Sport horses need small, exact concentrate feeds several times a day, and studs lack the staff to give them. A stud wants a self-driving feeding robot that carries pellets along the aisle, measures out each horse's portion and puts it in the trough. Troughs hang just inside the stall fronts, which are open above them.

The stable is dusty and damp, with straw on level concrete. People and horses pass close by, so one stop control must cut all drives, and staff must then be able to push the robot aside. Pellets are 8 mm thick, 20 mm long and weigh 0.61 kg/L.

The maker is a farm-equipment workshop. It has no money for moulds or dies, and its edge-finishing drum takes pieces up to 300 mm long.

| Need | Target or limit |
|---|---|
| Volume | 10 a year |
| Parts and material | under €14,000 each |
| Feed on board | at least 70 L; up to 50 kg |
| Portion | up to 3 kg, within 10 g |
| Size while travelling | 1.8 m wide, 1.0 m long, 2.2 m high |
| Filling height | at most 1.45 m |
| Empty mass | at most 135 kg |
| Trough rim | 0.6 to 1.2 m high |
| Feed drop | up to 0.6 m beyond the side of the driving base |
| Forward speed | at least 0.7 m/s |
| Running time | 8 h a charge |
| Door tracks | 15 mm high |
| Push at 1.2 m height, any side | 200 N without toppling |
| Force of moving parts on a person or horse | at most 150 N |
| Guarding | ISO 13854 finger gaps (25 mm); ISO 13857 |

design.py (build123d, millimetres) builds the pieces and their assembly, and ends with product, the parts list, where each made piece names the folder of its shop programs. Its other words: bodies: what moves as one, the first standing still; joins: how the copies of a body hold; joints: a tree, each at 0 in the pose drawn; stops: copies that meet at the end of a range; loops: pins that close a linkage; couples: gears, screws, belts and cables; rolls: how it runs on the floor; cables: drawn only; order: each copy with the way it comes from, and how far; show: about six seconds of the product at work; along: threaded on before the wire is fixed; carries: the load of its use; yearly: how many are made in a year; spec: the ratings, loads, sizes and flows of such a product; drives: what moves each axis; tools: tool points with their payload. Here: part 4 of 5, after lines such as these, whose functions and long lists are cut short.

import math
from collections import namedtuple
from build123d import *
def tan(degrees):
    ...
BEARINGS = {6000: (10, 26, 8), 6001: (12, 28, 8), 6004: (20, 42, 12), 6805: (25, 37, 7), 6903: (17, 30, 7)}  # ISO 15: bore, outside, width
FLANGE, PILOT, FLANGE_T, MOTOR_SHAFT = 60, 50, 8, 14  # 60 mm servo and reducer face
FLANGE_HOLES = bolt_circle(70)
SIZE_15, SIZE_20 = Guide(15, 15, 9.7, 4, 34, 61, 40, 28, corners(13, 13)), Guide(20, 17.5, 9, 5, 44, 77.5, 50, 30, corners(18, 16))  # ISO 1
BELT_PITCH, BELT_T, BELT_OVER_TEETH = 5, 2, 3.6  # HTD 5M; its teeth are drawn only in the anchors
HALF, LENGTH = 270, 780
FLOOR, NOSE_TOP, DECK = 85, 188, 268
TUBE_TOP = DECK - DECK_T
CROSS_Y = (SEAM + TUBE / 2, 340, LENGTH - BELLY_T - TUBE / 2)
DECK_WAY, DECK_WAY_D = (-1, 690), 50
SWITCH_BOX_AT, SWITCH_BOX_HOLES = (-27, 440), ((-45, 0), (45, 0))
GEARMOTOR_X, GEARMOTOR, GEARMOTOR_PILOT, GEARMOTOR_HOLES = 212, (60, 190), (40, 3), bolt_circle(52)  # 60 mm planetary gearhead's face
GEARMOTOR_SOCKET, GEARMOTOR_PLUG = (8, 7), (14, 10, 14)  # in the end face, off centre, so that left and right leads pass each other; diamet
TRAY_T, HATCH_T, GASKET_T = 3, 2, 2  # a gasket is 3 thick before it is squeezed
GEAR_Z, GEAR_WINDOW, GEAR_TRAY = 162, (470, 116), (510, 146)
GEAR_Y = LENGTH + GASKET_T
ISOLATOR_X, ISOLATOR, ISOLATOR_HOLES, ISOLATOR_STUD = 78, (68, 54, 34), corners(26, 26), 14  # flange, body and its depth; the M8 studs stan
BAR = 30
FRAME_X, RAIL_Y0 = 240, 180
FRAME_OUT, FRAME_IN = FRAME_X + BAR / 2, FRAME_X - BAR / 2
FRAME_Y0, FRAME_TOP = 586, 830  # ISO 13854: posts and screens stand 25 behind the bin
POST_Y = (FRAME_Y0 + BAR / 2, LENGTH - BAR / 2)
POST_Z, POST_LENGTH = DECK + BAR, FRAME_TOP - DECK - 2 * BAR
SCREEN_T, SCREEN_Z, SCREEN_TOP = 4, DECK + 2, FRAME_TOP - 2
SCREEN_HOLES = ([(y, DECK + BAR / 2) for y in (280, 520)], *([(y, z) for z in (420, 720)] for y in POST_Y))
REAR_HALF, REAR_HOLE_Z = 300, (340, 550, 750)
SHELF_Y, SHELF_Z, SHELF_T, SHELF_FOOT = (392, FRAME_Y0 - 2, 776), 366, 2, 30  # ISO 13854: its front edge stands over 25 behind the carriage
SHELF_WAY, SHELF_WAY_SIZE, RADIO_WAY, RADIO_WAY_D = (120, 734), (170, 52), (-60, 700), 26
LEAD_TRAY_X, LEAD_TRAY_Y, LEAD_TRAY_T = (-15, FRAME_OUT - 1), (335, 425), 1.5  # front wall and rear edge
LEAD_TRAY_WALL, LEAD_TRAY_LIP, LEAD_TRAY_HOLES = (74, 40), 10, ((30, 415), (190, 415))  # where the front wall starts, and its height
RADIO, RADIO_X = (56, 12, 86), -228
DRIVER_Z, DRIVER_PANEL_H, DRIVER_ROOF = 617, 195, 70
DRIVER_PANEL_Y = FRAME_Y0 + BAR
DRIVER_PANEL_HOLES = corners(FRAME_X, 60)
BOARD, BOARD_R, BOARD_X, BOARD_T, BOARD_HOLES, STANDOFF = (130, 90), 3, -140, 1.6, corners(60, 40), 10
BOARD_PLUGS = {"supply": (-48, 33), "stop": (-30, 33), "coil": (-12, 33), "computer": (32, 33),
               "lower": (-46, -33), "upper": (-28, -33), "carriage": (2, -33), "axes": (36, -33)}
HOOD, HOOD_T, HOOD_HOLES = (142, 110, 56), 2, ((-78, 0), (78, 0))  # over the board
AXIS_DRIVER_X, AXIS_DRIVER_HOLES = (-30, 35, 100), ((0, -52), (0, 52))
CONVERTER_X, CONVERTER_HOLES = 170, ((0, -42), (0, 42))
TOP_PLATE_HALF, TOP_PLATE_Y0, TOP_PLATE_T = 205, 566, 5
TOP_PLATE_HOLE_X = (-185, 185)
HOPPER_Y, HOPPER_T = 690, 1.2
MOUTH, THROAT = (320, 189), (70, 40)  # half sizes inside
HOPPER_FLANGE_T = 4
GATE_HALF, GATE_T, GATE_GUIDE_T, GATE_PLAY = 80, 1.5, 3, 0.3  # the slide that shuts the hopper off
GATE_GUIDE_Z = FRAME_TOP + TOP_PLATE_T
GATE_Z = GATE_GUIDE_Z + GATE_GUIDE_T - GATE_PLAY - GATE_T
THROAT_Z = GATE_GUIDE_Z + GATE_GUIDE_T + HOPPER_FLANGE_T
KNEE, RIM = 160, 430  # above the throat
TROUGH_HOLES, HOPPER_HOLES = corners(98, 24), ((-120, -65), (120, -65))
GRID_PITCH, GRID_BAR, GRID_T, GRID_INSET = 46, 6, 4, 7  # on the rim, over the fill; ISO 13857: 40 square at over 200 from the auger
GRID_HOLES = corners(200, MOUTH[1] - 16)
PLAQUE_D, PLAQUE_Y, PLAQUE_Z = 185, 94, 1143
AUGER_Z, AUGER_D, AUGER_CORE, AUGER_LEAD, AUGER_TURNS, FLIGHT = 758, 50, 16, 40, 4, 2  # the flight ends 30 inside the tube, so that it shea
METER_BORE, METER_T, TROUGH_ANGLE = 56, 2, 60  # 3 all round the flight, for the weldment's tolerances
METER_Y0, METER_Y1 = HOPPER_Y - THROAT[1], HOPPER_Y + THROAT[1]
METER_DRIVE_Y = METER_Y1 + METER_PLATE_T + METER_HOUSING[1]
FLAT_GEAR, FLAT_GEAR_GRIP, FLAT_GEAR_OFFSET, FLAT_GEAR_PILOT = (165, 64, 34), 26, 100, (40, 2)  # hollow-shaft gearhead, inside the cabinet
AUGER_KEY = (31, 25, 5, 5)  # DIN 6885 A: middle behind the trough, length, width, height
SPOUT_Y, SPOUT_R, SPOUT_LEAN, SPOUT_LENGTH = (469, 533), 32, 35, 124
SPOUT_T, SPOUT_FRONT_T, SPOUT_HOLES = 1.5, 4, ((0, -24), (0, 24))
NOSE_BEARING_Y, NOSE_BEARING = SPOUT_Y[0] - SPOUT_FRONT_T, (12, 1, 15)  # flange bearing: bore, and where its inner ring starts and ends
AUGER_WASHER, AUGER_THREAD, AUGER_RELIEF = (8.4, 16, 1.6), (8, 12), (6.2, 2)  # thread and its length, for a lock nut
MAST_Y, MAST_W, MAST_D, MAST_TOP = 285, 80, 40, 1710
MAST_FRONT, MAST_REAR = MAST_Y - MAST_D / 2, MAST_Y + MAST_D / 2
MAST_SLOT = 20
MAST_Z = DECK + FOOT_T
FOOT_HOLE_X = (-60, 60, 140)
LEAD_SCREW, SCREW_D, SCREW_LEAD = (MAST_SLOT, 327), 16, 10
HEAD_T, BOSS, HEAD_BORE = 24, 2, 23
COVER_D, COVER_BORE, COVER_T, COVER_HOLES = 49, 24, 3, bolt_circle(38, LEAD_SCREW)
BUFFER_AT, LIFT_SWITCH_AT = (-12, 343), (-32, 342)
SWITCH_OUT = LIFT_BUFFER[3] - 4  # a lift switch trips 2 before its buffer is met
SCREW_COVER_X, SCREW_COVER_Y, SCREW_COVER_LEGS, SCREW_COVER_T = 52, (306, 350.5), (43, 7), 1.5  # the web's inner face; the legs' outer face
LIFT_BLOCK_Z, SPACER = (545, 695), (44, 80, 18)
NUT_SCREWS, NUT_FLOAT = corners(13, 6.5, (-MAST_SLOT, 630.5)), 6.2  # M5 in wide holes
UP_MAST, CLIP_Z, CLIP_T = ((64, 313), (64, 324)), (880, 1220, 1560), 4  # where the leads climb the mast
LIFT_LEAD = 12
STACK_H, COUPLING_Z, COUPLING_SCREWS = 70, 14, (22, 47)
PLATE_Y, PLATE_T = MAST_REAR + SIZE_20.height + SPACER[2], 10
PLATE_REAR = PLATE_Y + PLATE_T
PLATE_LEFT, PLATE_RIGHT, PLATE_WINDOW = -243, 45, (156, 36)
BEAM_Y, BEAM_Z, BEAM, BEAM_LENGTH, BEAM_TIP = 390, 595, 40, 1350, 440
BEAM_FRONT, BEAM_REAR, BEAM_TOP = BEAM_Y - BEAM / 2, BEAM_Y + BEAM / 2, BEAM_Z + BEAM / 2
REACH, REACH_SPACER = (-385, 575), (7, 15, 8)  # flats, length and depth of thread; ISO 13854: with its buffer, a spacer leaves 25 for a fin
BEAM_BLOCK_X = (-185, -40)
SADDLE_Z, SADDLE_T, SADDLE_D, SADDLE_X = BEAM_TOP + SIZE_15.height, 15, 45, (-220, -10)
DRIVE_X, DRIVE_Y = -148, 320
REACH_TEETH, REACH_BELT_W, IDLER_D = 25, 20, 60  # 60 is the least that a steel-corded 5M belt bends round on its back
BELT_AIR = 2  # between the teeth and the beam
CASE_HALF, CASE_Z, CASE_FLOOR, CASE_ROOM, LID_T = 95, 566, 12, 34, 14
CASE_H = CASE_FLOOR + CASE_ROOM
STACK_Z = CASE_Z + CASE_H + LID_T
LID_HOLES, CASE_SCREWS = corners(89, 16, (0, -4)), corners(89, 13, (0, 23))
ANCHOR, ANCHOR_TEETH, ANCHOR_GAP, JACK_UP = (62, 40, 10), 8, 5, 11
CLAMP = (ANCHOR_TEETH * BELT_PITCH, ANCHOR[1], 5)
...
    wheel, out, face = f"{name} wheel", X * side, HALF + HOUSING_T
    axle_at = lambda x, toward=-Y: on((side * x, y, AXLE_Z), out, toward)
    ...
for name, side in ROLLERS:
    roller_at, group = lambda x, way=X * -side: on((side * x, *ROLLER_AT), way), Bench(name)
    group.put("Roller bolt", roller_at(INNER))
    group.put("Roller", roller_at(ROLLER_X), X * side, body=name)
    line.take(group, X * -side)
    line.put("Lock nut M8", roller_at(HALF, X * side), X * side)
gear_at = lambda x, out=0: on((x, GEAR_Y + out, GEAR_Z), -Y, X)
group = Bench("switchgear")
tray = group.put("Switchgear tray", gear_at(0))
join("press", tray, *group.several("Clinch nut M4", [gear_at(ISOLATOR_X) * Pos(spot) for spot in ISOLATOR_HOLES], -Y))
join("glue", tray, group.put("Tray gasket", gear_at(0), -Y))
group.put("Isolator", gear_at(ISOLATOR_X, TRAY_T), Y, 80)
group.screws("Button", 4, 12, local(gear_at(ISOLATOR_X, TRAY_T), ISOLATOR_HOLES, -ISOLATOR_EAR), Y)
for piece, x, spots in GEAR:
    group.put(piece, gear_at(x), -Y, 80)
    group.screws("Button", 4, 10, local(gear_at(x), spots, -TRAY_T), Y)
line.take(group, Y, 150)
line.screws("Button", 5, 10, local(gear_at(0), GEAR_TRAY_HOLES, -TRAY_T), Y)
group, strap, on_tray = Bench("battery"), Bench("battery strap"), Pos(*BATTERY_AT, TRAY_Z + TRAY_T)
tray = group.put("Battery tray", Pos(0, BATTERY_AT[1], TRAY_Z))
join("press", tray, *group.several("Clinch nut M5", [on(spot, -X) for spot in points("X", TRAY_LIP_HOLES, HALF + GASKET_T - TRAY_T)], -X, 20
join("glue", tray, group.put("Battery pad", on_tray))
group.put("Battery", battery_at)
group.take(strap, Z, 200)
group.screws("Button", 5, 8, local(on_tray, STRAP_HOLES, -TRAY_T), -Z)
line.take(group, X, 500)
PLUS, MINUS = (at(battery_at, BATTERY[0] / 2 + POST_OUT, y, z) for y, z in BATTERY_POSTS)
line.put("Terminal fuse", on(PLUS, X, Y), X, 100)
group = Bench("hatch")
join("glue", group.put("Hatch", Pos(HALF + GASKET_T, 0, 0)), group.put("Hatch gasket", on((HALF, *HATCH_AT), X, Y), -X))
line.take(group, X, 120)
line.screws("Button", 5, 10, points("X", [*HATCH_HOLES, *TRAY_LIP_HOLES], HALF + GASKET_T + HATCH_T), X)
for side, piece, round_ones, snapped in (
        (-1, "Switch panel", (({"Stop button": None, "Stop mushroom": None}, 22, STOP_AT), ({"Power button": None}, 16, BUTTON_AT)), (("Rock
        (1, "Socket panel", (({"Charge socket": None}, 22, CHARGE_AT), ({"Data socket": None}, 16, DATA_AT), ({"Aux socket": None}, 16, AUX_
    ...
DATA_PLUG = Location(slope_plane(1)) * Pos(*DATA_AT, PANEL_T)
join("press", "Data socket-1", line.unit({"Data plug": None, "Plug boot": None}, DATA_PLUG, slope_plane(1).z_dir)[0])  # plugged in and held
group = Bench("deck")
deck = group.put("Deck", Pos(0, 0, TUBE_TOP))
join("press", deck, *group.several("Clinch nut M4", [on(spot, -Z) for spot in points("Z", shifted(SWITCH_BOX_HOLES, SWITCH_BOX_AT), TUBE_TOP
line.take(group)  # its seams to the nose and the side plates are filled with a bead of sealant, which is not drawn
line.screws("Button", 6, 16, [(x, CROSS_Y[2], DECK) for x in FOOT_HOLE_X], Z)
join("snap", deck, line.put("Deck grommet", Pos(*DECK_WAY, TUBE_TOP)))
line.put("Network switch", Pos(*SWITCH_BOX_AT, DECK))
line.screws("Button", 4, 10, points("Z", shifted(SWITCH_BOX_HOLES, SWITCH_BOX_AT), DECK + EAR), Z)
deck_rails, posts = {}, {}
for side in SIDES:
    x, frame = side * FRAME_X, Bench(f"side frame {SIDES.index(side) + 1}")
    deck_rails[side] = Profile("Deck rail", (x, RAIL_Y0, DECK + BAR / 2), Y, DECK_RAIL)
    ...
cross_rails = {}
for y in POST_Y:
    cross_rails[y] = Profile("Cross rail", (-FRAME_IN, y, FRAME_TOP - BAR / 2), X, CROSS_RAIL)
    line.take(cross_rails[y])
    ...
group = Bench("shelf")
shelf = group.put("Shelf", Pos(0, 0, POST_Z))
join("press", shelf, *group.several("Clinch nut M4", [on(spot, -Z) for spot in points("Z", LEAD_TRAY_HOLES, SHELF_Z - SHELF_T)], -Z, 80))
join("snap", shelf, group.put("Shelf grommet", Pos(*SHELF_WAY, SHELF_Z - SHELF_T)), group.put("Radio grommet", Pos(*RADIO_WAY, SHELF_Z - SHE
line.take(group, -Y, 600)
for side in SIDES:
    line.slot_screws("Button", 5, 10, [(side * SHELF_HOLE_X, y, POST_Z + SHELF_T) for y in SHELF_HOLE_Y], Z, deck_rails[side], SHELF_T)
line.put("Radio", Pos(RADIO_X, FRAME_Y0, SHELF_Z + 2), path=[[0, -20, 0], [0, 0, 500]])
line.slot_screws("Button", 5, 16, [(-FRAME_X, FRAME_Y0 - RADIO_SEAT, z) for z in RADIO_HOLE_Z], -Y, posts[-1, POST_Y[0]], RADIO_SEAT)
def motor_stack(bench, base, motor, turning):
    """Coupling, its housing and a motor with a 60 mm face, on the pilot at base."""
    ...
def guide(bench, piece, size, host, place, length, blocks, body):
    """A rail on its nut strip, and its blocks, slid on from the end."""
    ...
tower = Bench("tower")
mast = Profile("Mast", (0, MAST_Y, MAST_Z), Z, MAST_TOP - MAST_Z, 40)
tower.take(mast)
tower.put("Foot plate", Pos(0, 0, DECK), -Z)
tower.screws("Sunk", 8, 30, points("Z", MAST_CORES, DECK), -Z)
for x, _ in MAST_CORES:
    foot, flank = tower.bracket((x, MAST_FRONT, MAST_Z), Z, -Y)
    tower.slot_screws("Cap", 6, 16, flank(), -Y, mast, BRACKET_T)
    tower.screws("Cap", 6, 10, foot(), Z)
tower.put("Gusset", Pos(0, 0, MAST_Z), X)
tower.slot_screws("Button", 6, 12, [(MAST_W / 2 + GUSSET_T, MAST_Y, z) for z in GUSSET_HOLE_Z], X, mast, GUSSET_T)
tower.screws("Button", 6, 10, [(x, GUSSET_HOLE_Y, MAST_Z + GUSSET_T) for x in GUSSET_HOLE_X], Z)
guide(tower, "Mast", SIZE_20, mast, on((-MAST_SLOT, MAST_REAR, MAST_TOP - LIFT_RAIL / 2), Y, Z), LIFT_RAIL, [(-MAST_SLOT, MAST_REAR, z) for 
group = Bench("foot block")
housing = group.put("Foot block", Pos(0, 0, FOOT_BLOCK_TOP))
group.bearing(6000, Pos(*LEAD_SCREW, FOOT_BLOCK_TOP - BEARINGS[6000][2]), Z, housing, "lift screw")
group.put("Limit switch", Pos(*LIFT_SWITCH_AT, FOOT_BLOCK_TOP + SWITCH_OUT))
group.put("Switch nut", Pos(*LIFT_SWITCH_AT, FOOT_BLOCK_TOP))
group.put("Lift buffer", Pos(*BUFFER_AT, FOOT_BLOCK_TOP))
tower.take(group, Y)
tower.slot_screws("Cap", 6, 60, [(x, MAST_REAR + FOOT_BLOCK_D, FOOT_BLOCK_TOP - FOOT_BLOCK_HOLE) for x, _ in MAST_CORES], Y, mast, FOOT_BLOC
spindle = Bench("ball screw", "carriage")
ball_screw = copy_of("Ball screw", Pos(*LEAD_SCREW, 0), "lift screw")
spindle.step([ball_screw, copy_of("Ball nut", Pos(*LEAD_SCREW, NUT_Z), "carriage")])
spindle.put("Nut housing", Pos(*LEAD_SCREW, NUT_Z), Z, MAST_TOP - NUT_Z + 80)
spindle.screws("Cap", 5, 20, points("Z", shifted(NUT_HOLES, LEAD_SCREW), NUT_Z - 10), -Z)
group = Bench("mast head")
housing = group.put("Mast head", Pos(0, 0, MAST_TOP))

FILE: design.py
screw_rings = [group.bearing(6001, Pos(*LEAD_SCREW, SCREW_SHOULDER + z), Z, housing, "lift screw") for z in (0, BEARINGS[6001][2])]
group.put("Bearing cover", Pos(0, 0, SCREW_TOP + BOSS))
group.screws("Button", 4, 10, points("Z", COVER_HOLES, SCREW_TOP + BOSS + COVER_T), Z)
group.put("Limit switch", on((*LIFT_SWITCH_AT, MAST_TOP - SWITCH_OUT), -Z), -Z)
group.put("Switch nut", on((*LIFT_SWITCH_AT, MAST_TOP), -Z), -Z)
group.put("Lift buffer", on((*BUFFER_AT, MAST_TOP), -Z), -Z)
# The head is pressed on at the bench, by a sleeve on its inner rings, while the screw's bare foot stands on the anvil; the foot then only slides into its bearing.
spindle.take(group, Z, 80)
join("press", ball_screw, *screw_rings)
tower.take(spindle, path=[[0, 0, 11], [0, 120, 0]])
tower.screws("Cap", 8, 45, points("Z", MAST_CORES, SCREW_TOP), Z)
tower.put("Lock nut", Pos(*LEAD_SCREW, SCREW_TOP + BOSS), body="lift screw")
motor_stack(tower, Pos(*LEAD_SCREW, SCREW_TOP), {"Lift motor": None, "Lift motor shaft": "lift screw"}, "lift screw")
tower.put("Screw cover", Pos(), X, 180)
for row in SCREW_COVER_HOLES:
    tower.screws("Button", 4, 8, points("X", row, SCREW_COVER_X + SCREW_COVER_T), X)
tower.put(f"P-clip {LIFT_LEAD}", on((*FOOT_CLIP, MAST_Z), Z, -Y), X, 120)
tower.screws("Button", 5, 8, [(*FOOT_CLIP, MAST_Z + P_CLIP_T)], Z, path=[[0, 0, 20], [120, 0, 0]])
tower.several("Cable clip", [Pos(0, 0, z) for z in CLIP_Z], X)
tower.slot_screws("Button", 5, 12, [(MAST_W / 2 + CLIP_T, MAST_Y, z) for z in CLIP_Z], X, mast, CLIP_T)
tower.put("Chain channel", Pos(), -Y)
tower.slot_screws("Button", 5, 12, [(MAST_SLOT, MAST_FRONT - CHANNEL_T, z) for z in CHANNEL_HOLE_Z], -Y, mast, CHANNEL_T)

# ---------------------------------------------------------------- carriage and reach drive
carriage = Bench("carriage", "carriage")
carriage.put("Carriage plate", Pos(0, PLATE_Y, 0))
carriage.put("Saddle", Pos(0, PLATE_REAR, SADDLE_Z), Y)
carriage.screws("Sunk", 5, 20, points("Y", SADDLE_SCREWS, PLATE_Y), -Y)
case_at = lambda z, spot=(0, 0): Pos(DRIVE_X + spot[0], DRIVE_Y + spot[1], z)
floor_z = CASE_Z + CASE_FLOOR
drive = Bench("reach drive", "carriage")
case = drive.put("Pulley case", case_at(CASE_Z))
pulley_ring = drive.bearing(6000, case_at(floor_z - BEARINGS[6000][2]), Z, case, "reach pulley")
join("glue", case, *drive.several("Idler pin", [case_at(CASE_Z, spot) for spot in IDLERS], Z, 80))  # retaining compound
for k, spot in enumerate(IDLERS):
    drive.unit({"Idler sleeve": None, "Idler": f"idler {k + 1}"}, case_at(floor_z, spot))
group = Bench("pulley shaft", "reach pulley")
pulley_shaft = group.put("Pulley shaft", case_at(floor_z))
group.put("Reach pulley", case_at(BEAM_Z - REACH_BELT_W / 2 - 2), Z, 90)
group.screws("Set", 5, 6, [(DRIVE_X, DRIVE_Y - PULLEY_SHAFT_D / 2 + SHAFT_FLAT - 6, BEAM_Z)], -Y)
group.bearing_on(6000, case_at(CASE_Z + CASE_H), Z, 60, pulley_shaft, "reach pulley", "carriage")
drive.take(group)
join("press", pulley_shaft, pulley_ring)
drive.put("Belt bight", case_at(BEAM_Z), in_place="wound")
drive.put("Pulley lid", case_at(CASE_Z + CASE_H))
drive.screws("Cap", 5, 25, local(case_at(STACK_Z), LID_HOLES, 0), Z)
motor_stack(drive, case_at(STACK_Z), {"Reach reducer": None, "Reach stepper": None, "Reach encoder": None, "Reach motor shaft": "reach pulley"}, "reach pulley")
carriage.take(drive, -Y)
carriage.screws("Sunk", 5, 20, points("Y", shifted(CASE_SCREWS, (DRIVE_X, CASE_Z)), PLATE_REAR), Y)
reach_buffers = []
for x, way in ((NOTCH_X, X), (PLATE_LEFT, -X)):
    spacer_at = on((x, PLATE_Y + PLATE_T / 2, BEAM_Z), way)
    carriage.put("Reach spacer", spacer_at, way, 100)
    reach_buffers.append(carriage.put("Reach buffer", spacer_at * Pos(0, 0, REACH_SPACER[1]), way, 100))
carriage.several("Limit switch", [on((x, BEAM_Y - 8, REACH_SWITCH_Z), Y) for x in REACH_SWITCH_X], Y)  # 3 from the screw heads that trip them
carriage.several("Switch nut", [on((x, PLATE_REAR, REACH_SWITCH_Z), Y, X) for x in REACH_SWITCH_X], Y)
for spot, y, way, toward in zip(CARRIAGE_CLIPS, (PLATE_REAR, PLATE_Y), (Y, -Y), (Z, X)):
    carriage.put(f"P-clip {TIP_LEAD}", on(point("Y", spot, y), way, toward), way, 100)
    carriage.screws("Button", 5, 10, [point("Y", spot, y) + way * P_CLIP_T], way, clear=90)
tower.several("Block spacer", [on((-MAST_SLOT, MAST_REAR + SIZE_20.height, z), Y, X) for z in LIFT_BLOCK_Z], Y, body="carriage")
tower.take(carriage, Y, 100)
tower.screws("Sunk", 5, 35, points("Y", LIFT_BLOCK_HOLES, PLATE_REAR), Y, "carriage")
# The nut housing floats in the plate until the carriage has been run up to the mast head, and the foot block on its slot nuts until it has been run down: so the screw lines up with the rail.
tower.screws("Cap", 5, 20, points("Y", NUT_SCREWS, PLATE_REAR), Y, "carriage")
group = Bench("chain bracket", "carriage")
group.put("Chain bracket", Pos(0, 0, CHAIN_SHELF_Z))
tower.take(group, -X, 200)
tower.screws("Button", 5, 12, points("Y", CHAIN_BRACKET_HOLES, PLATE_Y - CHAIN_BRACKET_T), -Y, "carriage")
plug_box_at = Pos(*PLUG_BOX_AT, CHAIN_SHELF_Z)
for piece, place, spots in (("Plug box", plug_box_at, PLUG_BOX_HOLES), ("Chain end", Pos(CHAIN_END[0], CHAIN_Y, CHAIN_END[1]), CHAIN_END_HOLES)):
    tower.put(piece, place, -Y, 120, "carriage")
    tower.screws("Button", 4, 8, points("Z", shifted(spots, tuple(place.position)), CHAIN_SHELF_Z - CHAIN_BRACKET_T), -Z, "carriage")

# ---------------------------------------------------------------- beam, load cell and bin
boom = Bench("boom", "beam")
beam_middle = BEAM_TIP - BEAM_LENGTH / 2
beam = Profile("Beam", (BEAM_TIP - BEAM_LENGTH, BEAM_Y, BEAM_Z), X, BEAM_LENGTH, 40, "beam")
boom.take(beam)
guide(boom, "Beam", SIZE_15, beam, Pos(beam_middle, BEAM_Y, BEAM_TOP), BEAM_LENGTH, [(x, BEAM_Y, BEAM_TOP) for x in BEAM_BLOCK_X], "carriage")
beam_ends = [(Pos(beam_middle, 0, BEAM_Z) * Rot(0, turn, 0), out) for turn, out in ((0, X), (180, -X))]
for end, out in beam_ends:
    boom.put("Belt anchor", end * Pos(ANCHOR_X, BEAM_FRONT, 0), -Y)
    boom.slot_screws("Sunk", 6, 20, [at(end, ANCHOR_X + ANCHOR_SCREW, BEAM_FRONT - ANCHOR[2], 0)], -Y, beam, ANCHOR[2])
    boom.put("End plate", end * Pos(BEAM_LENGTH / 2, BEAM_Y, 0), out)
    boom.screws("Sunk", 8, 25, [at(end, BEAM_LENGTH / 2 + END_PLATE_T, BEAM_Y, 0)], out)
    boom.screws("Cap", 4, 20, [at(end, BEAM_LENGTH / 2 + END_PLATE_T, BEAM_Y + JACK_AT[0], JACK_UP)], out)
boom.put("Reach belt", Pos(beam_middle, BEAM_FRONT, BEAM_Z), -Y)
clamps = []
for end, _ in beam_ends:
    clamp_at = end * Pos(ANCHOR_X, BEAM_FRONT - BELT_AIR - BELT_OVER_TEETH, 0)
    clamps.append(boom.put("Belt clamp", clamp_at, -Y))
    boom.screws("Sunk", 4, 10, [at(clamp_at, x, -CLAMP[2], z) for x, z in CLAMP_HOLES], -Y)
dogs = [(x - stroke, BEAM_Y) for x, stroke in zip(REACH_SWITCH_X, REACH[::-1])]  # screw heads that trip the reach's switches
boom.several("Nut M6", [on(spot, -Z) for spot in points("Z", dogs, BEAM_Z - BEAM / 2)], -Z)
boom.slot_screws("Cap", 6, 25, points("Z", dogs, REACH_SWITCH_Z + 3), -Z, beam, BEAM_Z - BEAM / 2 - REACH_SWITCH_Z - 3)
group = Bench("cell bracket", "beam")
join("press", group.put("Cell bracket", Pos(0, BEAM_REAR, 0)), *group.several("Stop bush", [on(spot, Y) for spot in points("Y", OVERLOADS, CELL_SEAT_Y)], Y))
boom.take(group, Y)
boom.slot_screws("Button", 6, 16, [(CELL_BRACKET_HOLE, CELL_SEAT_Y, BEAM_Z)], Y, beam, CELL_BRACKET_T)
boom.put("Cell seat", Pos(0, CELL_SEAT_Y, CELL_SEAT_Z), Y)
boom.slot_screws("Button", 6, 35, [(x, CELL_SEAT_Y + CELL_SEAT[1], BEAM_Z) for x in CELL_SEAT_HOLES], Y, beam, CELL_BRACKET_T + CELL_SEAT[1])
tip = Bench("weighing tip", "beam")
pivot = Pos(PIVOT_X, 0, BEAM_Z)
tilted = pivot * Rot(0, -BIN_TILT, 0)
arm = tip.put("Tip arm", pivot * Pos(0, ARM_Y, 0))
in_arm = lambda y: pivot * on((0, ARM_Y + SERVO_PILOT + y, 0), Y)
rear_ring = tip.bearing(6903, in_arm(BEARINGS[6903][2] + SPACER_RING), -Y, arm, "bin")
join("glue", arm, tip.put("Stop pin", pivot * on((STOP_R, ARM_Y, 0), Y), Y))  # retaining compound; it is shut in between the servo and the bin
# The hub is pressed into the rear bearing while a tube through the arm's open bore backs the inner ring.
# The front bearing follows under a flat ring that pushes both its rings, with the hub on the anvil and a forked shim between its flange and the arm.
hub_at = tilted * on((0, BIN_Y, 0), -Y, X)
hub = tip.put("Bin hub", hub_at, Y, body="bin")
tip.put("Bearing spacer", in_arm(BEARINGS[6903][2]), -Y)
join("press", hub, rear_ring, tip.bearing(6903, in_arm(0), -Y, arm, "bin"))
tip.step([copy_of("Bin servo", pivot * on((0, ARM_Y, 0), Y, X), "beam"), copy_of("Bin servo shaft", tilted * on((0, ARM_Y, 0), Y, X), "bin")], -Y)
tip.screws("Cap", 4, 50, points("Y", shifted(SERVO_HOLES, (PIVOT_X, BEAM_Z)), ARM_Y - SERVO[1]), -Y)
tip.put("Hub washer", pivot * on((0, ARM_Y + SERVO_SHAFT_END, 0), Y), Y, body="bin")
tip.screws("Button", 4, 10, [at(pivot, 0, ARM_Y + SERVO_SHAFT_END + 1, 0)], Y, "bin")
tip.put("Load cell", Pos(CELL_X, CELL_Y, CELL_Z))
tip.screws("Cap", 6, 35, [(PIVOT_X + x, CELL_Y, CELL_Z + CELL[2]) for x in LIVE_HOLES], Z)
boom.put("Cell spacer", Pos(CELL_X, CELL_Y, CELL_Z - CELL_SPACER), Y)
boom.take(tip, Y, 100)
# The screws of cell and seat are tightened with a sleeve of 0.5 shim on each bush, and 0.5 feelers between arm and flanges.
# The sleeves are drawn straight out to the rear and the feelers sideways; the washers then seat on the bushes' ends, whose length gives the rear gap.
boom.screws("Cap", 6, 60, [(CELL_X + x, CELL_Y, CELL_SEAT_Z) for x in CELL_HOLES], -Z)
boom.several("Bush washer", [on(spot, Y) for spot in points("Y", OVERLOADS, CELL_SEAT_Y + BUSH_LENGTH)], Y)
bush_seats = points("Y", OVERLOADS, CELL_SEAT_Y + BUSH_LENGTH + BUSH_WASHER[2])
boom.slot_screws("Cap", 6, 25, bush_seats[:1], Y, beam, bush_seats[0].Y - BEAM_REAR)
boom.screws("Cap", 6, 30, bush_seats[1:], Y)
boom.several("Flange nut", [on(spot, -Y) for spot in points("Y", OVERLOADS[1:], BEAM_REAR)], -Y)
under_beam = lambda x: Vector(x, BEAM_Y, BEAM_Z - BEAM / 2)
for piece, place, x, grip in (("Splitter", Pos(under_beam(SPLITTER_X)), SPLITTER_X, EAR), (f"P-clip {CELL_LEAD}", on(under_beam(BEAM_CLIP_X), -Z, Y), BEAM_CLIP_X, P_CLIP_T)):
    boom.put(piece, place, -Z)
    boom.slot_screws("Button", 5, 12, [under_beam(x) - Z * grip], -Z, beam, grip)
group = Bench("bin", "bin")
wall = group.put("Bin front wall", tilted * Pos(0, BIN_Y, 0))
join("press", wall, *group.several("Clinch nut M4", [tilted * on((u, BIN_Y + BIN_T, v), Y) for u, v in HUB_HOLES], Y))
join("weld", group.put("Bin wrap", tilted * Pos(0, BIN_Y, 0), Y), wall, group.put("Bin rear wall", tilted * Pos(0, BIN_Y + BIN_W - BIN_T, 0), Y))  # TIG, outside corners
boom.take(group, Y)
boom.screws("Sunk", 4, 8, local(hub_at, HUB_HOLES, HUB_T), -Y, "bin")
tower.take(boom, Y, 100)
tower.screws("Cap", 4, 20, points("Z", BEAM_BLOCK_HOLES, SADDLE_Z + SADDLE_T), Z, "carriage")
line.take(tower, path=[[0, 0, 10], [0, -15, 0], [0, 0, 620]])
for x in FOOT_HOLE_X:
    line.screws("Cap", 6, 25, [(x, y, MAST_Z) for y in CROSS_Y[:2]], Z, clear=60 if x < 0 else 600)
line.put("Lead tray", Pos(0, 0, POST_Z), X, 300)
line.screws("Button", 4, 8, points("Z", LEAD_TRAY_HOLES, SHELF_Z + LEAD_TRAY_T), Z)

# ---------------------------------------------------------------- meter and hopper
top_plate = line.put("Top plate", Pos(0, HOPPER_Y, FRAME_TOP))
for y, rail in cross_rails.items():
    line.slot_screws("Button", 6, 12, [(x, y, FRAME_TOP + TOP_PLATE_T) for x in TOP_PLATE_HOLE_X], Z, rail, TOP_PLATE_T)
meter = Bench("meter")
trough = meter.put("Trough", Pos(0, HOPPER_Y, AUGER_Z))
ends = [meter.put("Trough front", Pos(0, METER_Y0 - METER_T, AUGER_Z), -Y), meter.put("Trough rear", Pos(0, METER_Y1, AUGER_Z), Y)]
join("weld", trough, *ends)  # TIG
outlet = meter.put("Outlet tube", on((0, OUTLET_Y, AUGER_Z), Y), -Y)
spout_at = lambda y: Pos(0, y, AUGER_Z) * Rot(0, -SPOUT_LEAN, 0)
spout = [meter.put(piece, spout_at(y), -Y) for piece, y in (("Spout rear", SPOUT_Y[1]), ("Spout wrap", SPOUT_Y[0]))]
join("weld", outlet, ends[0], spout[0])  # on a mandrel through the trough
join("weld", spout[1], spout[0], meter.put("Spout front", spout_at(NOSE_BEARING_Y), -Y))
group = Bench("auger", "auger")
meter_at = on((0, METER_Y1, AUGER_Z), Y, X)
join("weld", group.put("Auger shaft", meter_at), group.put("Auger flight", meter_at * Pos(0, 0, -AUGER_TURNS * AUGER_LEAD - FLIGHT - 3), -Y, 300))  # TIG, stitched behind the flight
meter.take(group, Y, 300)
group = Bench("meter housing")
join("press", group.put("Meter housing", meter_at), group.put("Lip seal", meter_at, -Y))  # drawn as fitted, without its lip
meter.take(group, Y, 80)
nose_bearing_at = spout_at(NOSE_BEARING_Y) * on((0, 0, 0), -Y, X)
meter.unit({"Flange bearing": None, "Flange bearing ring": "auger"}, nose_bearing_at, -Y)
meter.screws("Button", 6, 10, local(nose_bearing_at, SPOUT_HOLES, NOSE_BEARING_EAR), -Y)
meter.put("Auger washer", nose_bearing_at * Pos(0, 0, NOSE_BEARING[2]), -Y, body="auger")
meter.put("Lock nut M8", nose_bearing_at * Pos(0, 0, NOSE_BEARING[2] + AUGER_WASHER[2]), -Y, body="auger")
key_at = meter_at * Pos(0, keyseat_floor(AUGER_KEY, MOTOR_SHAFT), AUGER_KEY[0])
meter.put("Auger key", key_at, way_of(key_at, 0, 1, 0), body="auger")
line.take(meter, path=[[0, 0, -50], [0, 360, 0]])
join("glue", top_plate, line.put("Gate felt", Pos(0, HOPPER_Y, GATE_GUIDE_Z)))
line.several("Gate guide", [Pos(0, HOPPER_Y, GATE_GUIDE_Z), Pos(0, HOPPER_Y, GATE_GUIDE_Z + GATE_GUIDE_T) * Rot(0, 180, 0)])
line.put("Gate", Pos(0, HOPPER_Y, GATE_Z), body="gate")
hopper = Bench("hopper")
throat = Pos(0, HOPPER_Y, THROAT_Z)
flange = hopper.put("Hopper flange", throat * Pos(0, 0, -HOPPER_FLANGE_T))
walls = [hopper.put(f"Hopper {'short' if turn % 180 else 'long'} wall", throat * Rot(0, 0, turn), way_of(Rot(0, 0, turn), 0, -1, 0), 100) for turn in (0, 90, 180, 270)]
for k, wall in enumerate(walls):
    join("weld", wall, flange, walls[k - 1])  # TIG, outside corners and the rim's mitres; the four top corners are filled and ground round
for wall, end in ((walls[0], -1), (walls[2], 1)):
    join("crimp", wall, *hopper.several("Rivet nut", [throat * Pos(x, y, RIM) for x, y in GRID_HOLES if y * end > 0]))
hopper.put("Hopper grid", throat * Pos(0, 0, RIM))
hopper.screws("Button", 6, 16, local(throat, GRID_HOLES, RIM + GRID_T), Z)
for y in (-PLAQUE_Y, PLAQUE_Y):
    join("glue", walls[3], hopper.put("Plaque", on((-MOUTH[0] - HOPPER_T, HOPPER_Y + y, PLAQUE_Z), -X), -X))
for end, turn, wall in ((-1, 0, walls[0]), (1, -90, walls[2])):
    join("glue", wall, hopper.put("Corner guard", throat * Pos(-MOUTH[0] - HOPPER_T, end * (MOUTH[1] + HOPPER_T), RIM) * Rot(0, 0, turn)))
line.take(hopper, Z, 100)
for side in SIDES:
    line.several("Lock nut M6", [throat * Pos(x, y) for x, y in (*TROUGH_HOLES, *HOPPER_HOLES) if x * side > 0], X * side, 300)
line.screws("Cap", 6, 22, points("Z", shifted(TROUGH_HOLES, (0, HOPPER_Y)), FRAME_TOP - METER_T), -Z, clear=60)
line.screws("Cap", 6, 20, points("Z", shifted(HOPPER_HOLES, (0, HOPPER_Y)), FRAME_TOP), -Z, clear=60)
meter_drive = on((0, METER_DRIVE_Y, AUGER_Z), Y, X)
meter_motor = on((FLAT_GEAR_OFFSET, METER_DRIVE_Y, AUGER_Z), -Y, X)
line.step([copy_of("Meter reducer", meter_drive, "chassis"), copy_of("Meter motor shaft", meter_drive, "auger"), *(copy_of(piece, meter_motor, "chassis") for piece in ("Meter stepper", "Meter encoder"))], Y, 150)
line.screws("Cap", 5, 40, local(meter_drive, FLANGE_HOLES, FLAT_GEAR_GRIP), Y)

# ---------------------------------------------------------------- driver panel, sensors, chain and screens
group = Bench("driver panel")
panel = group.put("Driver panel", Pos(0, DRIVER_PANEL_Y, DRIVER_Z))
board_at = on((BOARD_X, DRIVER_PANEL_Y + STANDOFF, DRIVER_Z), Y, X)
join("press", panel, *group.several("Standoff", [on(spot, Y) for spot in local(board_at, BOARD_HOLES, -STANDOFF)], -Y))
group.put("Controller board", board_at, Y, 80)
group.screws("Button", 3, 6, local(board_at, BOARD_HOLES, BOARD_T), Y)
hood_at = Pos(BOARD_X, DRIVER_PANEL_Y + SHELF_T, DRIVER_Z)
join("press", panel, *group.several("Clinch nut M4", [on(at(hood_at, x, -SHELF_T, z), -Y) for x, z in HOOD_HOLES], -Y))
group.put("Board hood", hood_at, Y, 80)
group.screws("Button", 4, 8, [at(hood_at, x, 2 * HOOD_T, z) for x, z in HOOD_HOLES], Y)
for piece, x in (*(("Axis driver", x) for x in AXIS_DRIVER_X), ("Converter", CONVERTER_X)):
    place = on((x, DRIVER_PANEL_Y + SHELF_T, DRIVER_Z), Y, X)
    group.put(piece, place, Y, 80)
    group.screws("Button", 4, 8, local(place, UNITS[piece][1], -SHELF_T), -Y)
line.take(group, path=[[0, 4, 0], [-560, 0, 0]])
for side in SIDES:
    spots = [(x, DRIVER_PANEL_Y + SHELF_T, DRIVER_Z + z) for x, z in DRIVER_PANEL_HOLES if x * side > 0]
    line.slot_screws("Button", 5, 10, spots, Y, posts[side, POST_Y[0]], SHELF_T)
line.put("Nose rail", on((0, NOSE_RAIL_Y[0], DECK + BAR / 2), Y, X), -Y, 100)
line.put("Computer plate", Pos(0, COMPUTER_Y, DECK + BAR), -Y, 100)
line.screws("Sunk", 5, 40, [(0, y, COMPUTER_Z) for y in NOSE_RAIL_HOLE_Y], Z)
line.put("Computer", Pos(0, COMPUTER_Y, COMPUTER_Z), -Y, 160)
line.screws("Cap", 4, 8, local(Pos(0, COMPUTER_Y, COMPUTER_Z), COMPUTER_EARS, EAR), Z)
group, mount_at = Bench("sensor mount"), Pos(0, COMPUTER_Y, MOUNT_Z)
mount = group.put("Sensor mount", mount_at)
join("press", mount, *group.several("Insert", [Pos(spot) for spot in local(mount_at, shifted(IMU_HOLES, (0, IMU_Y)), MOUNT_H)]))  # knurled, and melted in
group.put("Inertial unit", mount_at * Pos(0, IMU_Y, MOUNT_H))
group.screws("Button", 3, 8, local(mount_at, shifted(IMU_HOLES, (0, IMU_Y)), MOUNT_H + EAR), Z)
group.unit({"Lidar": None, "Lidar dome": None}, mount_at * Pos(0, LIDAR_Y, MOUNT_T), -Y, 80)
group.screws("Sunk", 3, 10, local(mount_at, shifted(LIDAR_HOLES, (0, LIDAR_Y)), 0), -Z)
line.take(group, -Y, 160)
line.screws("Cap", 4, 12, local(mount_at, MOUNT_HOLES, MOUNT_T), Z)
group, camera_at = Bench("camera"), Pos(FRAME_X, CAMERA_Y, POST_Z)
group.put("Camera foot", camera_at)
group.put("Camera", camera_at * Pos(0, 0, CAMERA_FOOT_H))
group.screws("Sunk", 3, 12, local(camera_at, CAMERA_HOLES, CAMERA_FOOT_H - CAMERA_GRIP), -Z, clear=30)
line.take(group, -Y, 200)
line.slot_screws("Button", 5, 16, [at(camera_at, 0, CAMERA_FOOT_HOLE, CAMERA_TAB)], Z, deck_rails[1], CAMERA_TAB)

anchor_at = Pos(CHAIN_START[0], CHAIN_Y, CHAIN_START[1] - LINK) * Rot(0, -90, 0)
line.put("Chain anchor", anchor_at, path=[[-20, 0, 0], [0, -250, 0]])
line.screws("Button", 4, 8, local(anchor_at, shifted(ANCHOR_HOLES, (LINK, 0)), ANCHOR_SEAT - CHANNEL_T), X)
LINK_BODIES = ["chassis" if k < FIXED_LINKS else f"chain link {k + 1}" for k in range(LINKS)]
LINK_PLACES = [Pos(x, CHAIN_Y, z) * Rot(0, -heading, 0) for (x, z), heading in zip(PINS, HEADINGS)]
# The links snap together pin in eye; those that never leave the channel count as part of the chassis
links = [line.put("Chain link", place, body=body, in_place="threaded") for body, place in zip(LINK_BODIES, LINK_PLACES)]
for one, other in zip(["Chain anchor-1", *links], links[:FIXED_LINKS]):
    join("linked", one, other)
for (foot, lean), way, body in zip(LEAD_PLUGS, (-X, -Y), ("carriage", "chassis")):
    line.put("Lead plug", Pos(foot) * Rot(0, lean, 0), way, 400, body)
for side in SIDES:
    line.put("Side screen", Pos(min(side * FRAME_OUT, side * (FRAME_OUT + SCREEN_T)), 0, 0), X * side, 700)
    for row, host in zip(SCREEN_HOLES, (deck_rails[side], *(posts[side, y] for y in POST_Y))):
        line.slot_screws("Button", 5, 12, points("X", row, side * (FRAME_OUT + SCREEN_T)), X * side, host, SCREEN_T)
line.put("Rear screen", Pos(0, LENGTH, 0), Y, 200)
for side in SIDES:
    line.slot_screws("Button", 5, 12, [(side * FRAME_X, LENGTH + SCREEN_T, z) for z in REAR_HOLE_Z], Y, posts[side, POST_Y[1]], SCREEN_T)


# ================================================================ electrics
# Battery rail, 25.6 V 125 A on 25 mm2: battery, main fuse on its plus post, isolator, fuse box; the charging socket (15 A) joins it behind the isolator. Each sheathed cable carries its own return.
#   Brake release, 3 A: fuse box, rocker, fuse box, the release inputs of both wheel drivers. While the rocker is held, all four wheel brakes lift for pushing,
#   whether or not the stop button is down or the logic is on.
# Drive rail, 25.6 V 115 A on 25 mm2: fuse box, contactor, fuse box. The stop button lies in the contactor's coil circuit, in series with the board's output,
#   so it cuts every drive; the wheel, lift and bin brakes then fall in, and the computer stays on. The lamp shows that this rail is live.
#   Wheel drivers, 40 A each on 2 x 6 mm2: each feeds the two motors of its side by hybrid cables (phases, encoder, brake).
#   They are set to 0.5 m/s2, and to 0.25 m/s in reverse; a harder stop or a push rocks the robot 6 degrees, onto its rollers.
#   Axis drivers, 30 A on 2 x 4 mm2, looped on: 1 the reach motor through the drag chain, 2 the meter motor, 3 the lift motor and its brake.
#   The reach's encoder has a lead of its own, with a plug at either end of the chain; the other two are in their motors' hybrid cables.
#   The lift's driver holds its force within 130 N of the weight that it carries, up and down, and under 320 N; it trips, and drops the brake, at 2 mm of following error.
#   That covers carriage, beam and bin alike, and is under half the 275 N at the bin's far edge that lifts a wheel of the empty robot.
#   The reach can't push harder than 135 N, its motor's holding torque through the 3:1 gearhead; a wheel lifts at 250 N with the beam at the top. It trips like the lift.
#   The computer stops all axes when the inertial unit heels by 2 degrees. The bin is drawn in only with the lift at FILL, and lifted only when it is clear of the hopper.
#   The auger turns only while the bin stands under the spout. It backs off half a turn after each portion, so that nothing trickles out on the way.
#   Lift, reach and tip have absolute encoders, so nothing is homed after a stop; the limit switches only guard the ends of travel.
#   Bin servo and its brake, 3 A on 2 x 0.75 mm2, from a 5 A way of its own: through the drag chain, the plug box, the tip's hanging lead and the splitter.
#   That lead also carries the servo's RS-485 and, in a screen of their own, the load cell's four wires.
# Logic rail, 25.6 V 5 A: fuse box, power button, converter, controller board, voltmeter; the auxiliary and USB sockets have fuses of their own.
#   The board, which is conformally coated, makes 5 V 0.5 A for itself and the load cell, and feeds and reads the four limit switches. It reads the cell 80 times a second.
#   It is the one master of the axis bus, an RS-485 line from the bin servo past the board to axis driver 3: terminated in those two ends, and biased on the board.
# Sensor rail, 12 V 10 A from the converter: computer (lidar, camera and inertial unit hang on it), network switch and radio.
#   The computer reaches the board by a serial lead. It is the one master of the wheel bus, a second RS-485 line from the data plug on the nose past wheel driver 1 to driver 2, terminated at both ends.
# The leads to the switchgear tray and the wheel motors are cut 300 longer than drawn, so that these come out before they are unplugged
CABLES, RED, GREY_LEAD = [], "#b3202a rubber", "#55575c rubber"
FRONT_ROW, REAR_ROW, ROW_PITCH = SHELF_WAY[1] - 9, SHELF_WAY[1] + 11, 18


def run(*corners, body="chassis", radius=45):
    """A cable's way through corners, each rounded as widely as the straights allow, up to a radius."""
    corners = [Vector(p) for p in corners]
    ways = [(b - a).normalized() for a, b in zip(corners, corners[1:])]
    bends = [0, *(tan(a.get_angle(b) / 2) for a, b in zip(ways, ways[1:])), 0]
    room = [0.98 * (corners[k + 1] - corners[k]).length / (bends[k] + bends[k + 1] + 1e-9) for k in range(len(ways))]
    stations = [(corners[0], ways[0])]
    for k in range(1, len(ways)):
        cut = bends[k] * min(radius, room[k - 1], room[k])
        stations += [(corners[k] - ways[k - 1] * cut, ways[k - 1]), (corners[k] + ways[k] * cut, ways[k])]
    stations.append((corners[-1], ways[-1]))
    kept = [station for station, after in zip(stations, stations[1:]) if station is stations[0] or (after[0] - station[0]).length > 3] + stations[-1:]
    return [[body, [round(v, 2) for v in spot], [round(v, 4) for v in way]] for spot, way in kept]


def cable(d, *runs, finish="black rubber"):
    CABLES.append({"d": d, "finish": finish, "through": [station for stations in runs for station in stations]})


def socket(piece, number, name, rise=45):
    """A unit's socket, and the first corner of the lead that leaves it."""
    size, _, _, sockets = UNITS[piece]
    return [at(PLACES[piece][number - 1], *sockets[name], size[2] + SOCKET_H + up) for up in (0, rise)]


def gear_socket(piece, number, name, y):
    """A socket on the switchgear tray, and its lead's first corner, at y."""
    return socket(piece, number, name, GEAR_Y - UNITS[piece][0][2] - SOCKET_H - y)


def fuse(name, y):
    return gear_socket("Fuse box", 1, name, y)


def board_plug(name, depth, aside=0):
    """Out of a plug on the board, and down out of the hood."""
    plug = at(board_at, *BOARD_PLUGS[name], BOARD_T)
    return [plug, plug + Y * depth, Vector(plug.X + aside, plug.Y + depth, DRIVER_Z - HOOD[1] / 2 - depth)]


def box_socket(name, out):
    y, z = PLUG_BOX_SOCKETS[name]
    return [at(plug_box_at, -PLUG_BOX[0] / 2 - SOCKET_H - left, y, z) for left in (0, out)]


def tail(piece, body, clear=22):
    """The rear of a device in a nose panel."""
    return [at(PLACES[piece][0], 0, 0, -body - down) for down in (0, clear)]


def deck_way(k, low, high):
    """Up through the grommet, in one of six places round it."""
    return [(*shifted([deck_lead(k)], DECK_WAY)[0], z) for z in (low, TUBE_TOP - 4, DECK + 4, high)]


def shelf_way(k, y, low, high):
    """Up through the shelf's slot, in one of the places of its front or rear row, to behind the driver panel."""
    return [(SHELF_WAY[0] + ROW_PITCH * (k - 3), y, z) for z in (low, high)]


def through_clip(d, number, before, after):
    """Two corners in line with a P-clip's eye."""
    x, _, z = p_clip_eye(d)
    return [at(PLACES[f"P-clip {d}"][number - 1], x, y, z) for y in (before, after)]


def in_chain(aside, up=0):
    return [[body, list(at(place, LINK / 2, aside, up)), list(way_of(place, 1, 0, 0))] for body, place in zip(LINK_BODIES, LINK_PLACES)]


DRIVER_FACE = DRIVER_PANEL_Y + SHELF_T + UNITS["Axis driver"][0][2] + SOCKET_H
axis_socket = lambda number, name, y: socket("Axis driver", number, name, y - DRIVER_FACE)

# ---------------------------------------------------------------- in the tub
BATTERY_LEAD, AXIS_LEAD, WHEEL_LEAD, MOTOR_LEAD = 11, 11, 12, 10  # over the sheath: 25 mm2, 2 x 4 mm2, 2 x 6 mm2, hybrid
stud = lambda side, y: [at(gear_at(ISOLATOR_X, TRAY_T), 0, side * ISOLATOR_STUD, ISOLATOR_END), Vector(ISOLATOR_X, y, GEAR_Z + side * ISOLATOR_STUD)]
PLUS_LUG, MINUS_LUG = PLUS + Vector(TERMINAL_FUSE[1] - 7, TERMINAL_FUSE[0] / 2, 0), MINUS + Vector(-7, 9, 0)
cable(BATTERY_LEAD, run(PLUS_LUG, (PLUS_LUG.X, 540, PLUS.Z), *stud(1, 560)[::-1]), finish=RED)
cable(BATTERY_LEAD, run(MINUS_LUG, (MINUS_LUG.X, 512, MINUS.Z), *fuse("minus", 535)[::-1]))
cable(BATTERY_LEAD, run(*stud(-1, 700), *fuse("plus", 700)[::-1]), finish=RED)
for way, name in (("to contactor", "in"), ("from contactor", "out")):
    cable(BATTERY_LEAD, run(*fuse(way, 680), *gear_socket("Contactor", 1, name, 680)[::-1]), finish=RED)
for number, hand, y in ((1, "left", 668), (2, "right", 682)):
    cable(WHEEL_LEAD, run(*fuse(hand, y), *gear_socket("Wheel driver", number, "supply", y)[::-1], radius=37))
    cable(4, run(*fuse(f"{hand} brakes", 665), *gear_socket("Wheel driver", number, "release", 665)[::-1], radius=13))
for name, side, y in WHEELS:
    end, number = name.split()[0], SIDES.index(side) + 1
    plug, corner = (at(PLACES["Wheel motor plug"][WHEELS.index((name, side, y))], *GEARMOTOR_SOCKET, -GEARMOTOR[1] - GEARMOTOR_PLUG[2] - out) for out in (0, 31))
    rise = lambda z, x=corner.X: (x, corner.Y, z)
    way = {"front left": [rise(200), (-191, 215, 198), (-191, 540, 198), (-191, 640, 194)], "front right": [rise(218), (-168, 275, 215), (-168, 505, 224), (151, 575, 230)],
           "rear left": [rise(226), rise(226, -70)], "rear right": [rise(226), rise(226, 40), rise(196, 125)]}[name]
    cable(MOTOR_LEAD, run(plug, corner, *way, *gear_socket("Wheel driver", number, end, 690 if end == "front" else corner.Y)[::-1]))
cable(4, run(*tail("Data socket", 20, 16), (150, 215, 226), (-225, 296, 226), (-228, 560, 214), *gear_socket("Wheel driver", 1, "bus", 700)[::-1]), finish=GREY_LEAD)
cable(4, run(*gear_socket("Wheel driver", 1, "next", 726), (-112, 726, 226), (112, 726, 226), *gear_socket("Wheel driver", 2, "bus", 726)[::-1]), finish=GREY_LEAD)
for piece, body, d, way, clear, first, x in (("Power button", 28, 5, "power", 18, (-210, 200, 207), -210), ("Rocker", 16, 4, "rocker", 14, (-205, 170, 189), -210),
                                             ("Voltmeter", 20, 4, "voltmeter", 14, (-195, 215, 172), -210), ("Charge socket", 30, 7, "charge", 24, (130, 262, 181), -235),
                                             ("Aux socket", 20, 4, "aux", 16, (195, 235, 171), -210),
                                             ("USB socket", 20, 4, "usb", 14, (180, 215, 168), -210)):  # to the left of the battery, and between the rear motors
    plug, corner = fuse(way, 585 if x == -210 else 610)
    cable(d, run(*tail(piece, body, clear), first, (x, 290, min(corner.Z, first[2])), (x, 380, corner.Z), (x, corner.Y - 95, corner.Z), corner, plug))
plug, corner = fuse("lamp", 585)
for side, finish in zip(SIDES, ("black rubber", RED)):  # the lamp's two flying leads
    way = [(118, 205, 190), (-210, 290, min(corner.Z, 190)), (-210, 380, corner.Z), (-210, corner.Y - 95, corner.Z), corner - Z * 9, corner + Vector(0, 70, -9), plug - Y * 40, plug]
    cable(2, run(*(spot + X * side * 2 for spot in tail("Lamp", 22, 14)), *(Vector(spot) + Z * side * 1.2 for spot in way)), finish=finish)

# ---------------------------------------------------------------- up to the driver panel
cable(AXIS_LEAD, run(fuse("axes", 0)[0], *deck_way(0, GEAR_Z + 45, 305), *shelf_way(0, REAR_ROW, 335, 480), *axis_socket(1, "supply", REAR_ROW)[::-1]))
cable(5, run(*fuse("logic", 705), (30, 680, 195), *deck_way(5, 236, 290), (60, 680, 292), *shelf_way(1, REAR_ROW, 292, 490), *socket("Converter", 1, "in", 45)[::-1]))
cable(4, run(*tail("Stop button", 42, 16), (-160, 135, 182), (-176, 225, 189), (-179, 310, 189), (-179, 400, 236), (-120, 560, 240), *deck_way(4, 240, 345), *shelf_way(0, FRONT_ROW, 350, 400),
             *board_plug("stop", 34)[::-1]), finish=RED)
cable(4, run(*gear_socket("Contactor", 1, "coil", 704), (-68, 704, 240), *deck_way(2, 240, 325), (40, 688, 338), *shelf_way(1, FRONT_ROW, 338, 420), *board_plug("coil", 30)[::-1]))

cable(4, run(*socket("Converter", 1, "on", 112), (-60, DRIVER_FACE + 78, 530), *board_plug("supply", 40)[::-1]), finish=RED)
cable(4, run(*board_plug("axes", 16), (-70, DRIVER_FACE + 22, 546), (-60, DRIVER_FACE + 22, 644), *axis_socket(1, "bus", DRIVER_FACE + 22)[::-1]), finish=GREY_LEAD)
for k in (1, 2):
    cable(AXIS_LEAD, run(*axis_socket(k, "on", DRIVER_FACE + 35), *axis_socket(k + 1, "supply", DRIVER_FACE + 35)[::-1]))
    cable(4, run(*axis_socket(k, "next", DRIVER_FACE + 26), *axis_socket(k + 1, "bus", DRIVER_FACE + 26)[::-1]), finish=GREY_LEAD)

# ---------------------------------------------------------------- meter and mast
METER_PLUG = at(meter_motor, 28.5, 0, 78)
cable(8, run(*axis_socket(2, "motor", DRIVER_FACE + 47), (165, DRIVER_FACE + 47, 690), METER_PLUG + X * 36, METER_PLUG))
LIFT_PLUG = Vector(LEAD_SCREW[0] + FLANGE / 2 + 10, LEAD_SCREW[1], SCREW_TOP + STACK_H + 65)
cable(LIFT_LEAD, run(*axis_socket(3, "motor", REAR_ROW), *shelf_way(4, REAR_ROW, 285, 520)[::-1], (165, 420, 285), *through_clip(LIFT_LEAD, 1, 60, UP_MAST[0][0] - FOOT_CLIP_X), (*UP_MAST[0], MAST_TOP - 100),
                     LIFT_PLUG + Vector(42, 0, -150), LIFT_PLUG + X * 42, LIFT_PLUG, radius=40))
UPPER_END, LOWER_END = (at(place, 0, 0, -SWITCH_LENGTH) for place in PLACES["Limit switch"][1::-1])
cable(3, run(UPPER_END, UPPER_END + Z * 20, UPPER_END + Vector(0, 26, 20), (68, 370, SCREW_TOP + 8), (66, MAST_REAR + 30, MAST_TOP), (*UP_MAST[1], MAST_TOP - 110), (*UP_MAST[1], 330)),
      run((*UP_MAST[1], 310), (*UP_MAST[1], 288), (70, 380, 288), radius=12),
      run((72, 400, 288), (75, 430, 288), *shelf_way(6, FRONT_ROW, 335, 480), (-100, 630, 492), *board_plug("upper", 12, 8)[::-1]))
cable(3, run(LOWER_END, (*LIFT_SWITCH_AT, 296), (-36, 385, 312), (-20, 440, 322), *shelf_way(5, FRONT_ROW, 345, 465), (-120, 635, 470), *board_plug("lower", 12, 8)[::-1], radius=20))

# ---------------------------------------------------------------- through the drag chain
for k, (d, aside, name, start) in enumerate(((8, 9, "reach in", [*axis_socket(1, "motor", REAR_ROW), *shelf_way(2, REAR_ROW, 276, 535)[::-1], (100, 590, 276)]),
                                              (7, 0, "signals", [*board_plug("carriage", 36), *shelf_way(2, FRONT_ROW, 292, 442)[::-1], (80, 640, 292)]),
                                              (5, -8, "servo in", [*fuse("servo", 708), *deck_way(3, 222, 292)]))):
    y, z, (plug, corner) = CHAIN_Y + aside, DECK + 6 + d * (2 - k), box_socket(name, 27)
    slack = ((-165 - 9 * k, 520, z), (-175 - 7 * k, 395 - 20 * k, z), (-120 - 8 * k, 315 - 20 * k, z + 12), (-40, y - 12, 345 - 12 * k))
    cable(d, run(*start, *slack, (CHAIN_START[0], y, 420), (CHAIN_START[0], y, CHAIN_START[1] - 25), radius=70), in_chain(aside),
          run((CHAIN_END[0], y, CHAIN_SHELF_Z + 6), (CHAIN_END[0], y, 472), (corner.X, corner.Y, 472), corner, plug, body="carriage"))
plug_end = lambda z, clear, number=1: [at(PLACES["Lead plug"][number - 1], 0, 0, z + out) for out in (0, clear)]
cable(3, run(*axis_socket(1, "encoder", DRIVER_FACE + 14), (2, DRIVER_FACE + 14, 615), (2, DRIVER_FACE + 14, 490), *shelf_way(4, FRONT_ROW, 302, 490)[::-1], (90, 570, 302),
             (-135, 530, 302), (-150, 400, 280), (-120, 230, 280), (-62, 186, 280), (-55, 196, 435), (-47, 196, 543), (-30, 196, 660), *plug_end(0, -14, 2)[::-1]), finish=GREY_LEAD)
y, (plug, corner) = CHAIN_Y - 13, box_socket("encoder in", 27)
cable(3, run(*plug_end(LEAD_PLUG[2], 12, 2), (-14, y, 790), (PINS[5][0], y, PINS[5][1] + 2), (PINS[5][0], y, PINS[5][1] + 16), radius=12), in_chain(-13)[5:],
      run((CHAIN_END[0], y, CHAIN_SHELF_Z + 6), (CHAIN_END[0], y, 472), (corner.X, corner.Y, 472), corner, plug, body="carriage"), finish=GREY_LEAD)
for k, (d, z, end) in enumerate(((8, 790, [(-190, 247, 505), *box_socket("reach", 40)[::-1]]), (5, 820, [(-175, 276, 520), *plug_end(0, -32)[::-1]]))):
    cable(d, run((DRIVE_X + 28, DRIVE_Y - 10, z), (-85 + 8 * k, DRIVE_Y - 22, z - 5), (-112 + 8 * k, 276 - 8 * k, 750 + 12 * k), (-208 - 14 * k, 260 + 14 * k, 660 + 12 * k), (-222 - 5 * k, 250 + 14 * k, 555),
                 *end, body="carriage", radius=90))
ENCODER_END = at(plug_box_at, *ENCODER_SOCKET, PLUG_BOX[2] + SOCKET_H)
cable(4, run(*plug_end(LEAD_PLUG[2], 26), (-68, 274, 668), (-80, 274, 590), ENCODER_END + Z * 22, ENCODER_END, body="carriage"), finish=GREY_LEAD)
for place, name, way in zip(PLACES["Limit switch"][2:], ("inner", "outer"), ([], [(-132, 332, 557)])):
    end = at(place, 0, 0, -SWITCH_LENGTH)
    cable(3, run(end, end - Y * 14, *way, *box_socket(name, 15)[::-1], body="carriage"))


# ---------------------------------------------------------------- the lead that hangs from the carriage to the beam's tip
# Its one loop is long enough for the whole reach. Both ends hang from ahead of the shelf's edge, so that it folds into the lead tray as the beam draws in.
outlet = lambda x, down: [under_beam(SPLITTER_X) + Vector(x, SPLITTER_AT[1], -SPLITTER[2] - z) for z in (0, down)]
plug, corner = box_socket("tip", 40)
eye, (under, over) = at(PLACES[f"P-clip {TIP_LEAD}"][0], *p_clip_eye(TIP_LEAD)), through_clip(TIP_LEAD, 2, -105, 45)
IN_TRAY = POST_Z + LEAD_TRAY_T + TIP_LEAD / 2 + 1
cable(TIP_LEAD, run(plug, corner, (corner.X, eye.Y, eye.Z), (under.X, eye.Y, eye.Z), under, over, (140, over.Y, over.Z - 10), (228, 345, 564), (288, 348, 408), (205, 366, 362),
                    (205, 350, IN_TRAY), (262, 346, IN_TRAY), body="carriage", radius=30),
      run((285, 346, IN_TRAY), (385, 352, 275), (452, 372, 350), (440, 378, 460), *outlet(22, 40)[::-1], body="beam", radius=110))
SERVO_PLUG, SERVO_OUTLET = Vector(PIVOT_X, BEAM_Y, BEAM_Z - SERVO[0] / 2), under_beam(SPLITTER_X) + Vector(SPLITTER_AT[0] + SPLITTER[0] / 2, SPLITTER_AT[1], 5 - SPLITTER[2])
cable(5, run(SERVO_OUTLET, SERVO_OUTLET + X * 17, SERVO_OUTLET + Vector(17, 0, -33), SERVO_PLUG - Z * 36, SERVO_PLUG, body="beam", radius=16))  # slack, so that it takes no weight off the cell
CELL_END, (eye, past) = Vector(CELL_X, CELL_Y, CELL_Z + CELL[2] / 2), through_clip(CELL_LEAD, 1, 0, -40)
cable(CELL_LEAD, run(*outlet(10, 38), (350, 392, 521), (345, eye.Y, eye.Z), past, (210, CELL_Y, eye.Z), (210, CELL_Y, CELL_END.Z), CELL_END, body="beam", radius=28))

# ---------------------------------------------------------------- computer and sensors
COMPUTER_REAR, COMPUTER_FRONT = COMPUTER_Y + COMPUTER[1] / 2, COMPUTER_Y - COMPUTER[1] / 2
SWITCH_FRONT, SWITCH_REAR, SWITCH_Z = SWITCH_BOX_AT[1] - 31, SWITCH_BOX_AT[1] + 23, DECK + 19
port = lambda x, up, out=35: [(x, COMPUTER_REAR + y, COMPUTER_Z + up) for y in (0, out)]
cable(5, run(*socket("Converter", 1, "computer", 55), *shelf_way(5, REAR_ROW, 310, 520)[::-1], (150, 640, 310), (-92, 490, 310), (-95, 330, 300), (-70, 230, 305), *port(-38, 14)[::-1]))
cable(4, run(*socket("Converter", 1, "switch", 65), *shelf_way(6, REAR_ROW, 300, 520)[::-1], (150, 600, 300), (SWITCH_BOX_AT[0] + 22, 500, SWITCH_Z), (SWITCH_BOX_AT[0] + 22, SWITCH_REAR, SWITCH_Z)))
cable(4, run(*board_plug("computer", 26), *shelf_way(3, FRONT_ROW, 325, 465)[::-1], (-105, 480, 325), (-88, 330, 335), (-62, 250, 348), (-52, 212, 340), *port(-26, 30)[::-1]), finish=GREY_LEAD)
cable(5, run(*port(-38, 46), (-70, 200, 290), (-130, 245, 272), (-150, 300, 271), (-95, 372, 272), (SWITCH_BOX_AT[0] - 12, 365, SWITCH_Z), (SWITCH_BOX_AT[0] - 12, SWITCH_FRONT, SWITCH_Z), radius=60))
RADIO_END = Vector(RADIO_X + RADIO[0] / 2, FRAME_Y0 - RADIO[1] / 2, SHELF_Z + 20)
cable(4, run(RADIO_END, RADIO_END + X * 60, (-110, 640, SHELF_Z + 5), (*RADIO_WAY, SHELF_Z + 22), (*RADIO_WAY, SHELF_Z - 25), (-45, 510, 345), (-45, 490, SWITCH_Z), (SWITCH_BOX_AT[0] - 18, SWITCH_REAR, SWITCH_Z)))
RADIO_SUPPLY = RADIO_END + Z * 14
cable(3, run(RADIO_SUPPLY, RADIO_SUPPLY + X * 10, (-194, RADIO_END.Y, 505), (-194, 690, 505), (160, 690, 505), *socket("Converter", 1, "radio", 24)[::-1], radius=20))

cable(5, run(at(mount_at, 0, LIDAR_Y + 32.5, 20), at(mount_at, 0, 100, 20), *port(0, 60, 38)[::-1]))
cable(3, run(at(mount_at, 0, IMU_Y + 18, MOUNT_H + 8), at(mount_at, 0, 85, MOUNT_H + 8), *port(20, 66, 25)[::-1]))
CAMERA_END = at(camera_at, -CAMERA[0] / 2, 0, CAMERA_FOOT_H + 12)
cable(4, run(CAMERA_END, (120, CAMERA_Y, CAMERA_END.Z + 4), *port(38, 40, 45)[::-1]))
cable(5, run((46, COMPUTER_FRONT, COMPUTER_Z + 14), (48, COMPUTER_FRONT - 24, COMPUTER_Z + 14), (105, 10, COMPUTER_Z + 16), at(DATA_PLUG, 0, 0, 85), at(DATA_PLUG, 0, 0, 50)))


# ================================================================ axes
def hinge(name, parent, place, axis, span=None):
    return {"name": name, "type": "hinge", "on": parent, "moves": name, "at": list(place), "axis": list(axis), **({"range": list(span)} if span else {})}


LINK_TURN = (-6, 38)  # what a pin allows, from straight
FOLLOWING_LINKS = (CHAIN_RISE, LINKS - 1)
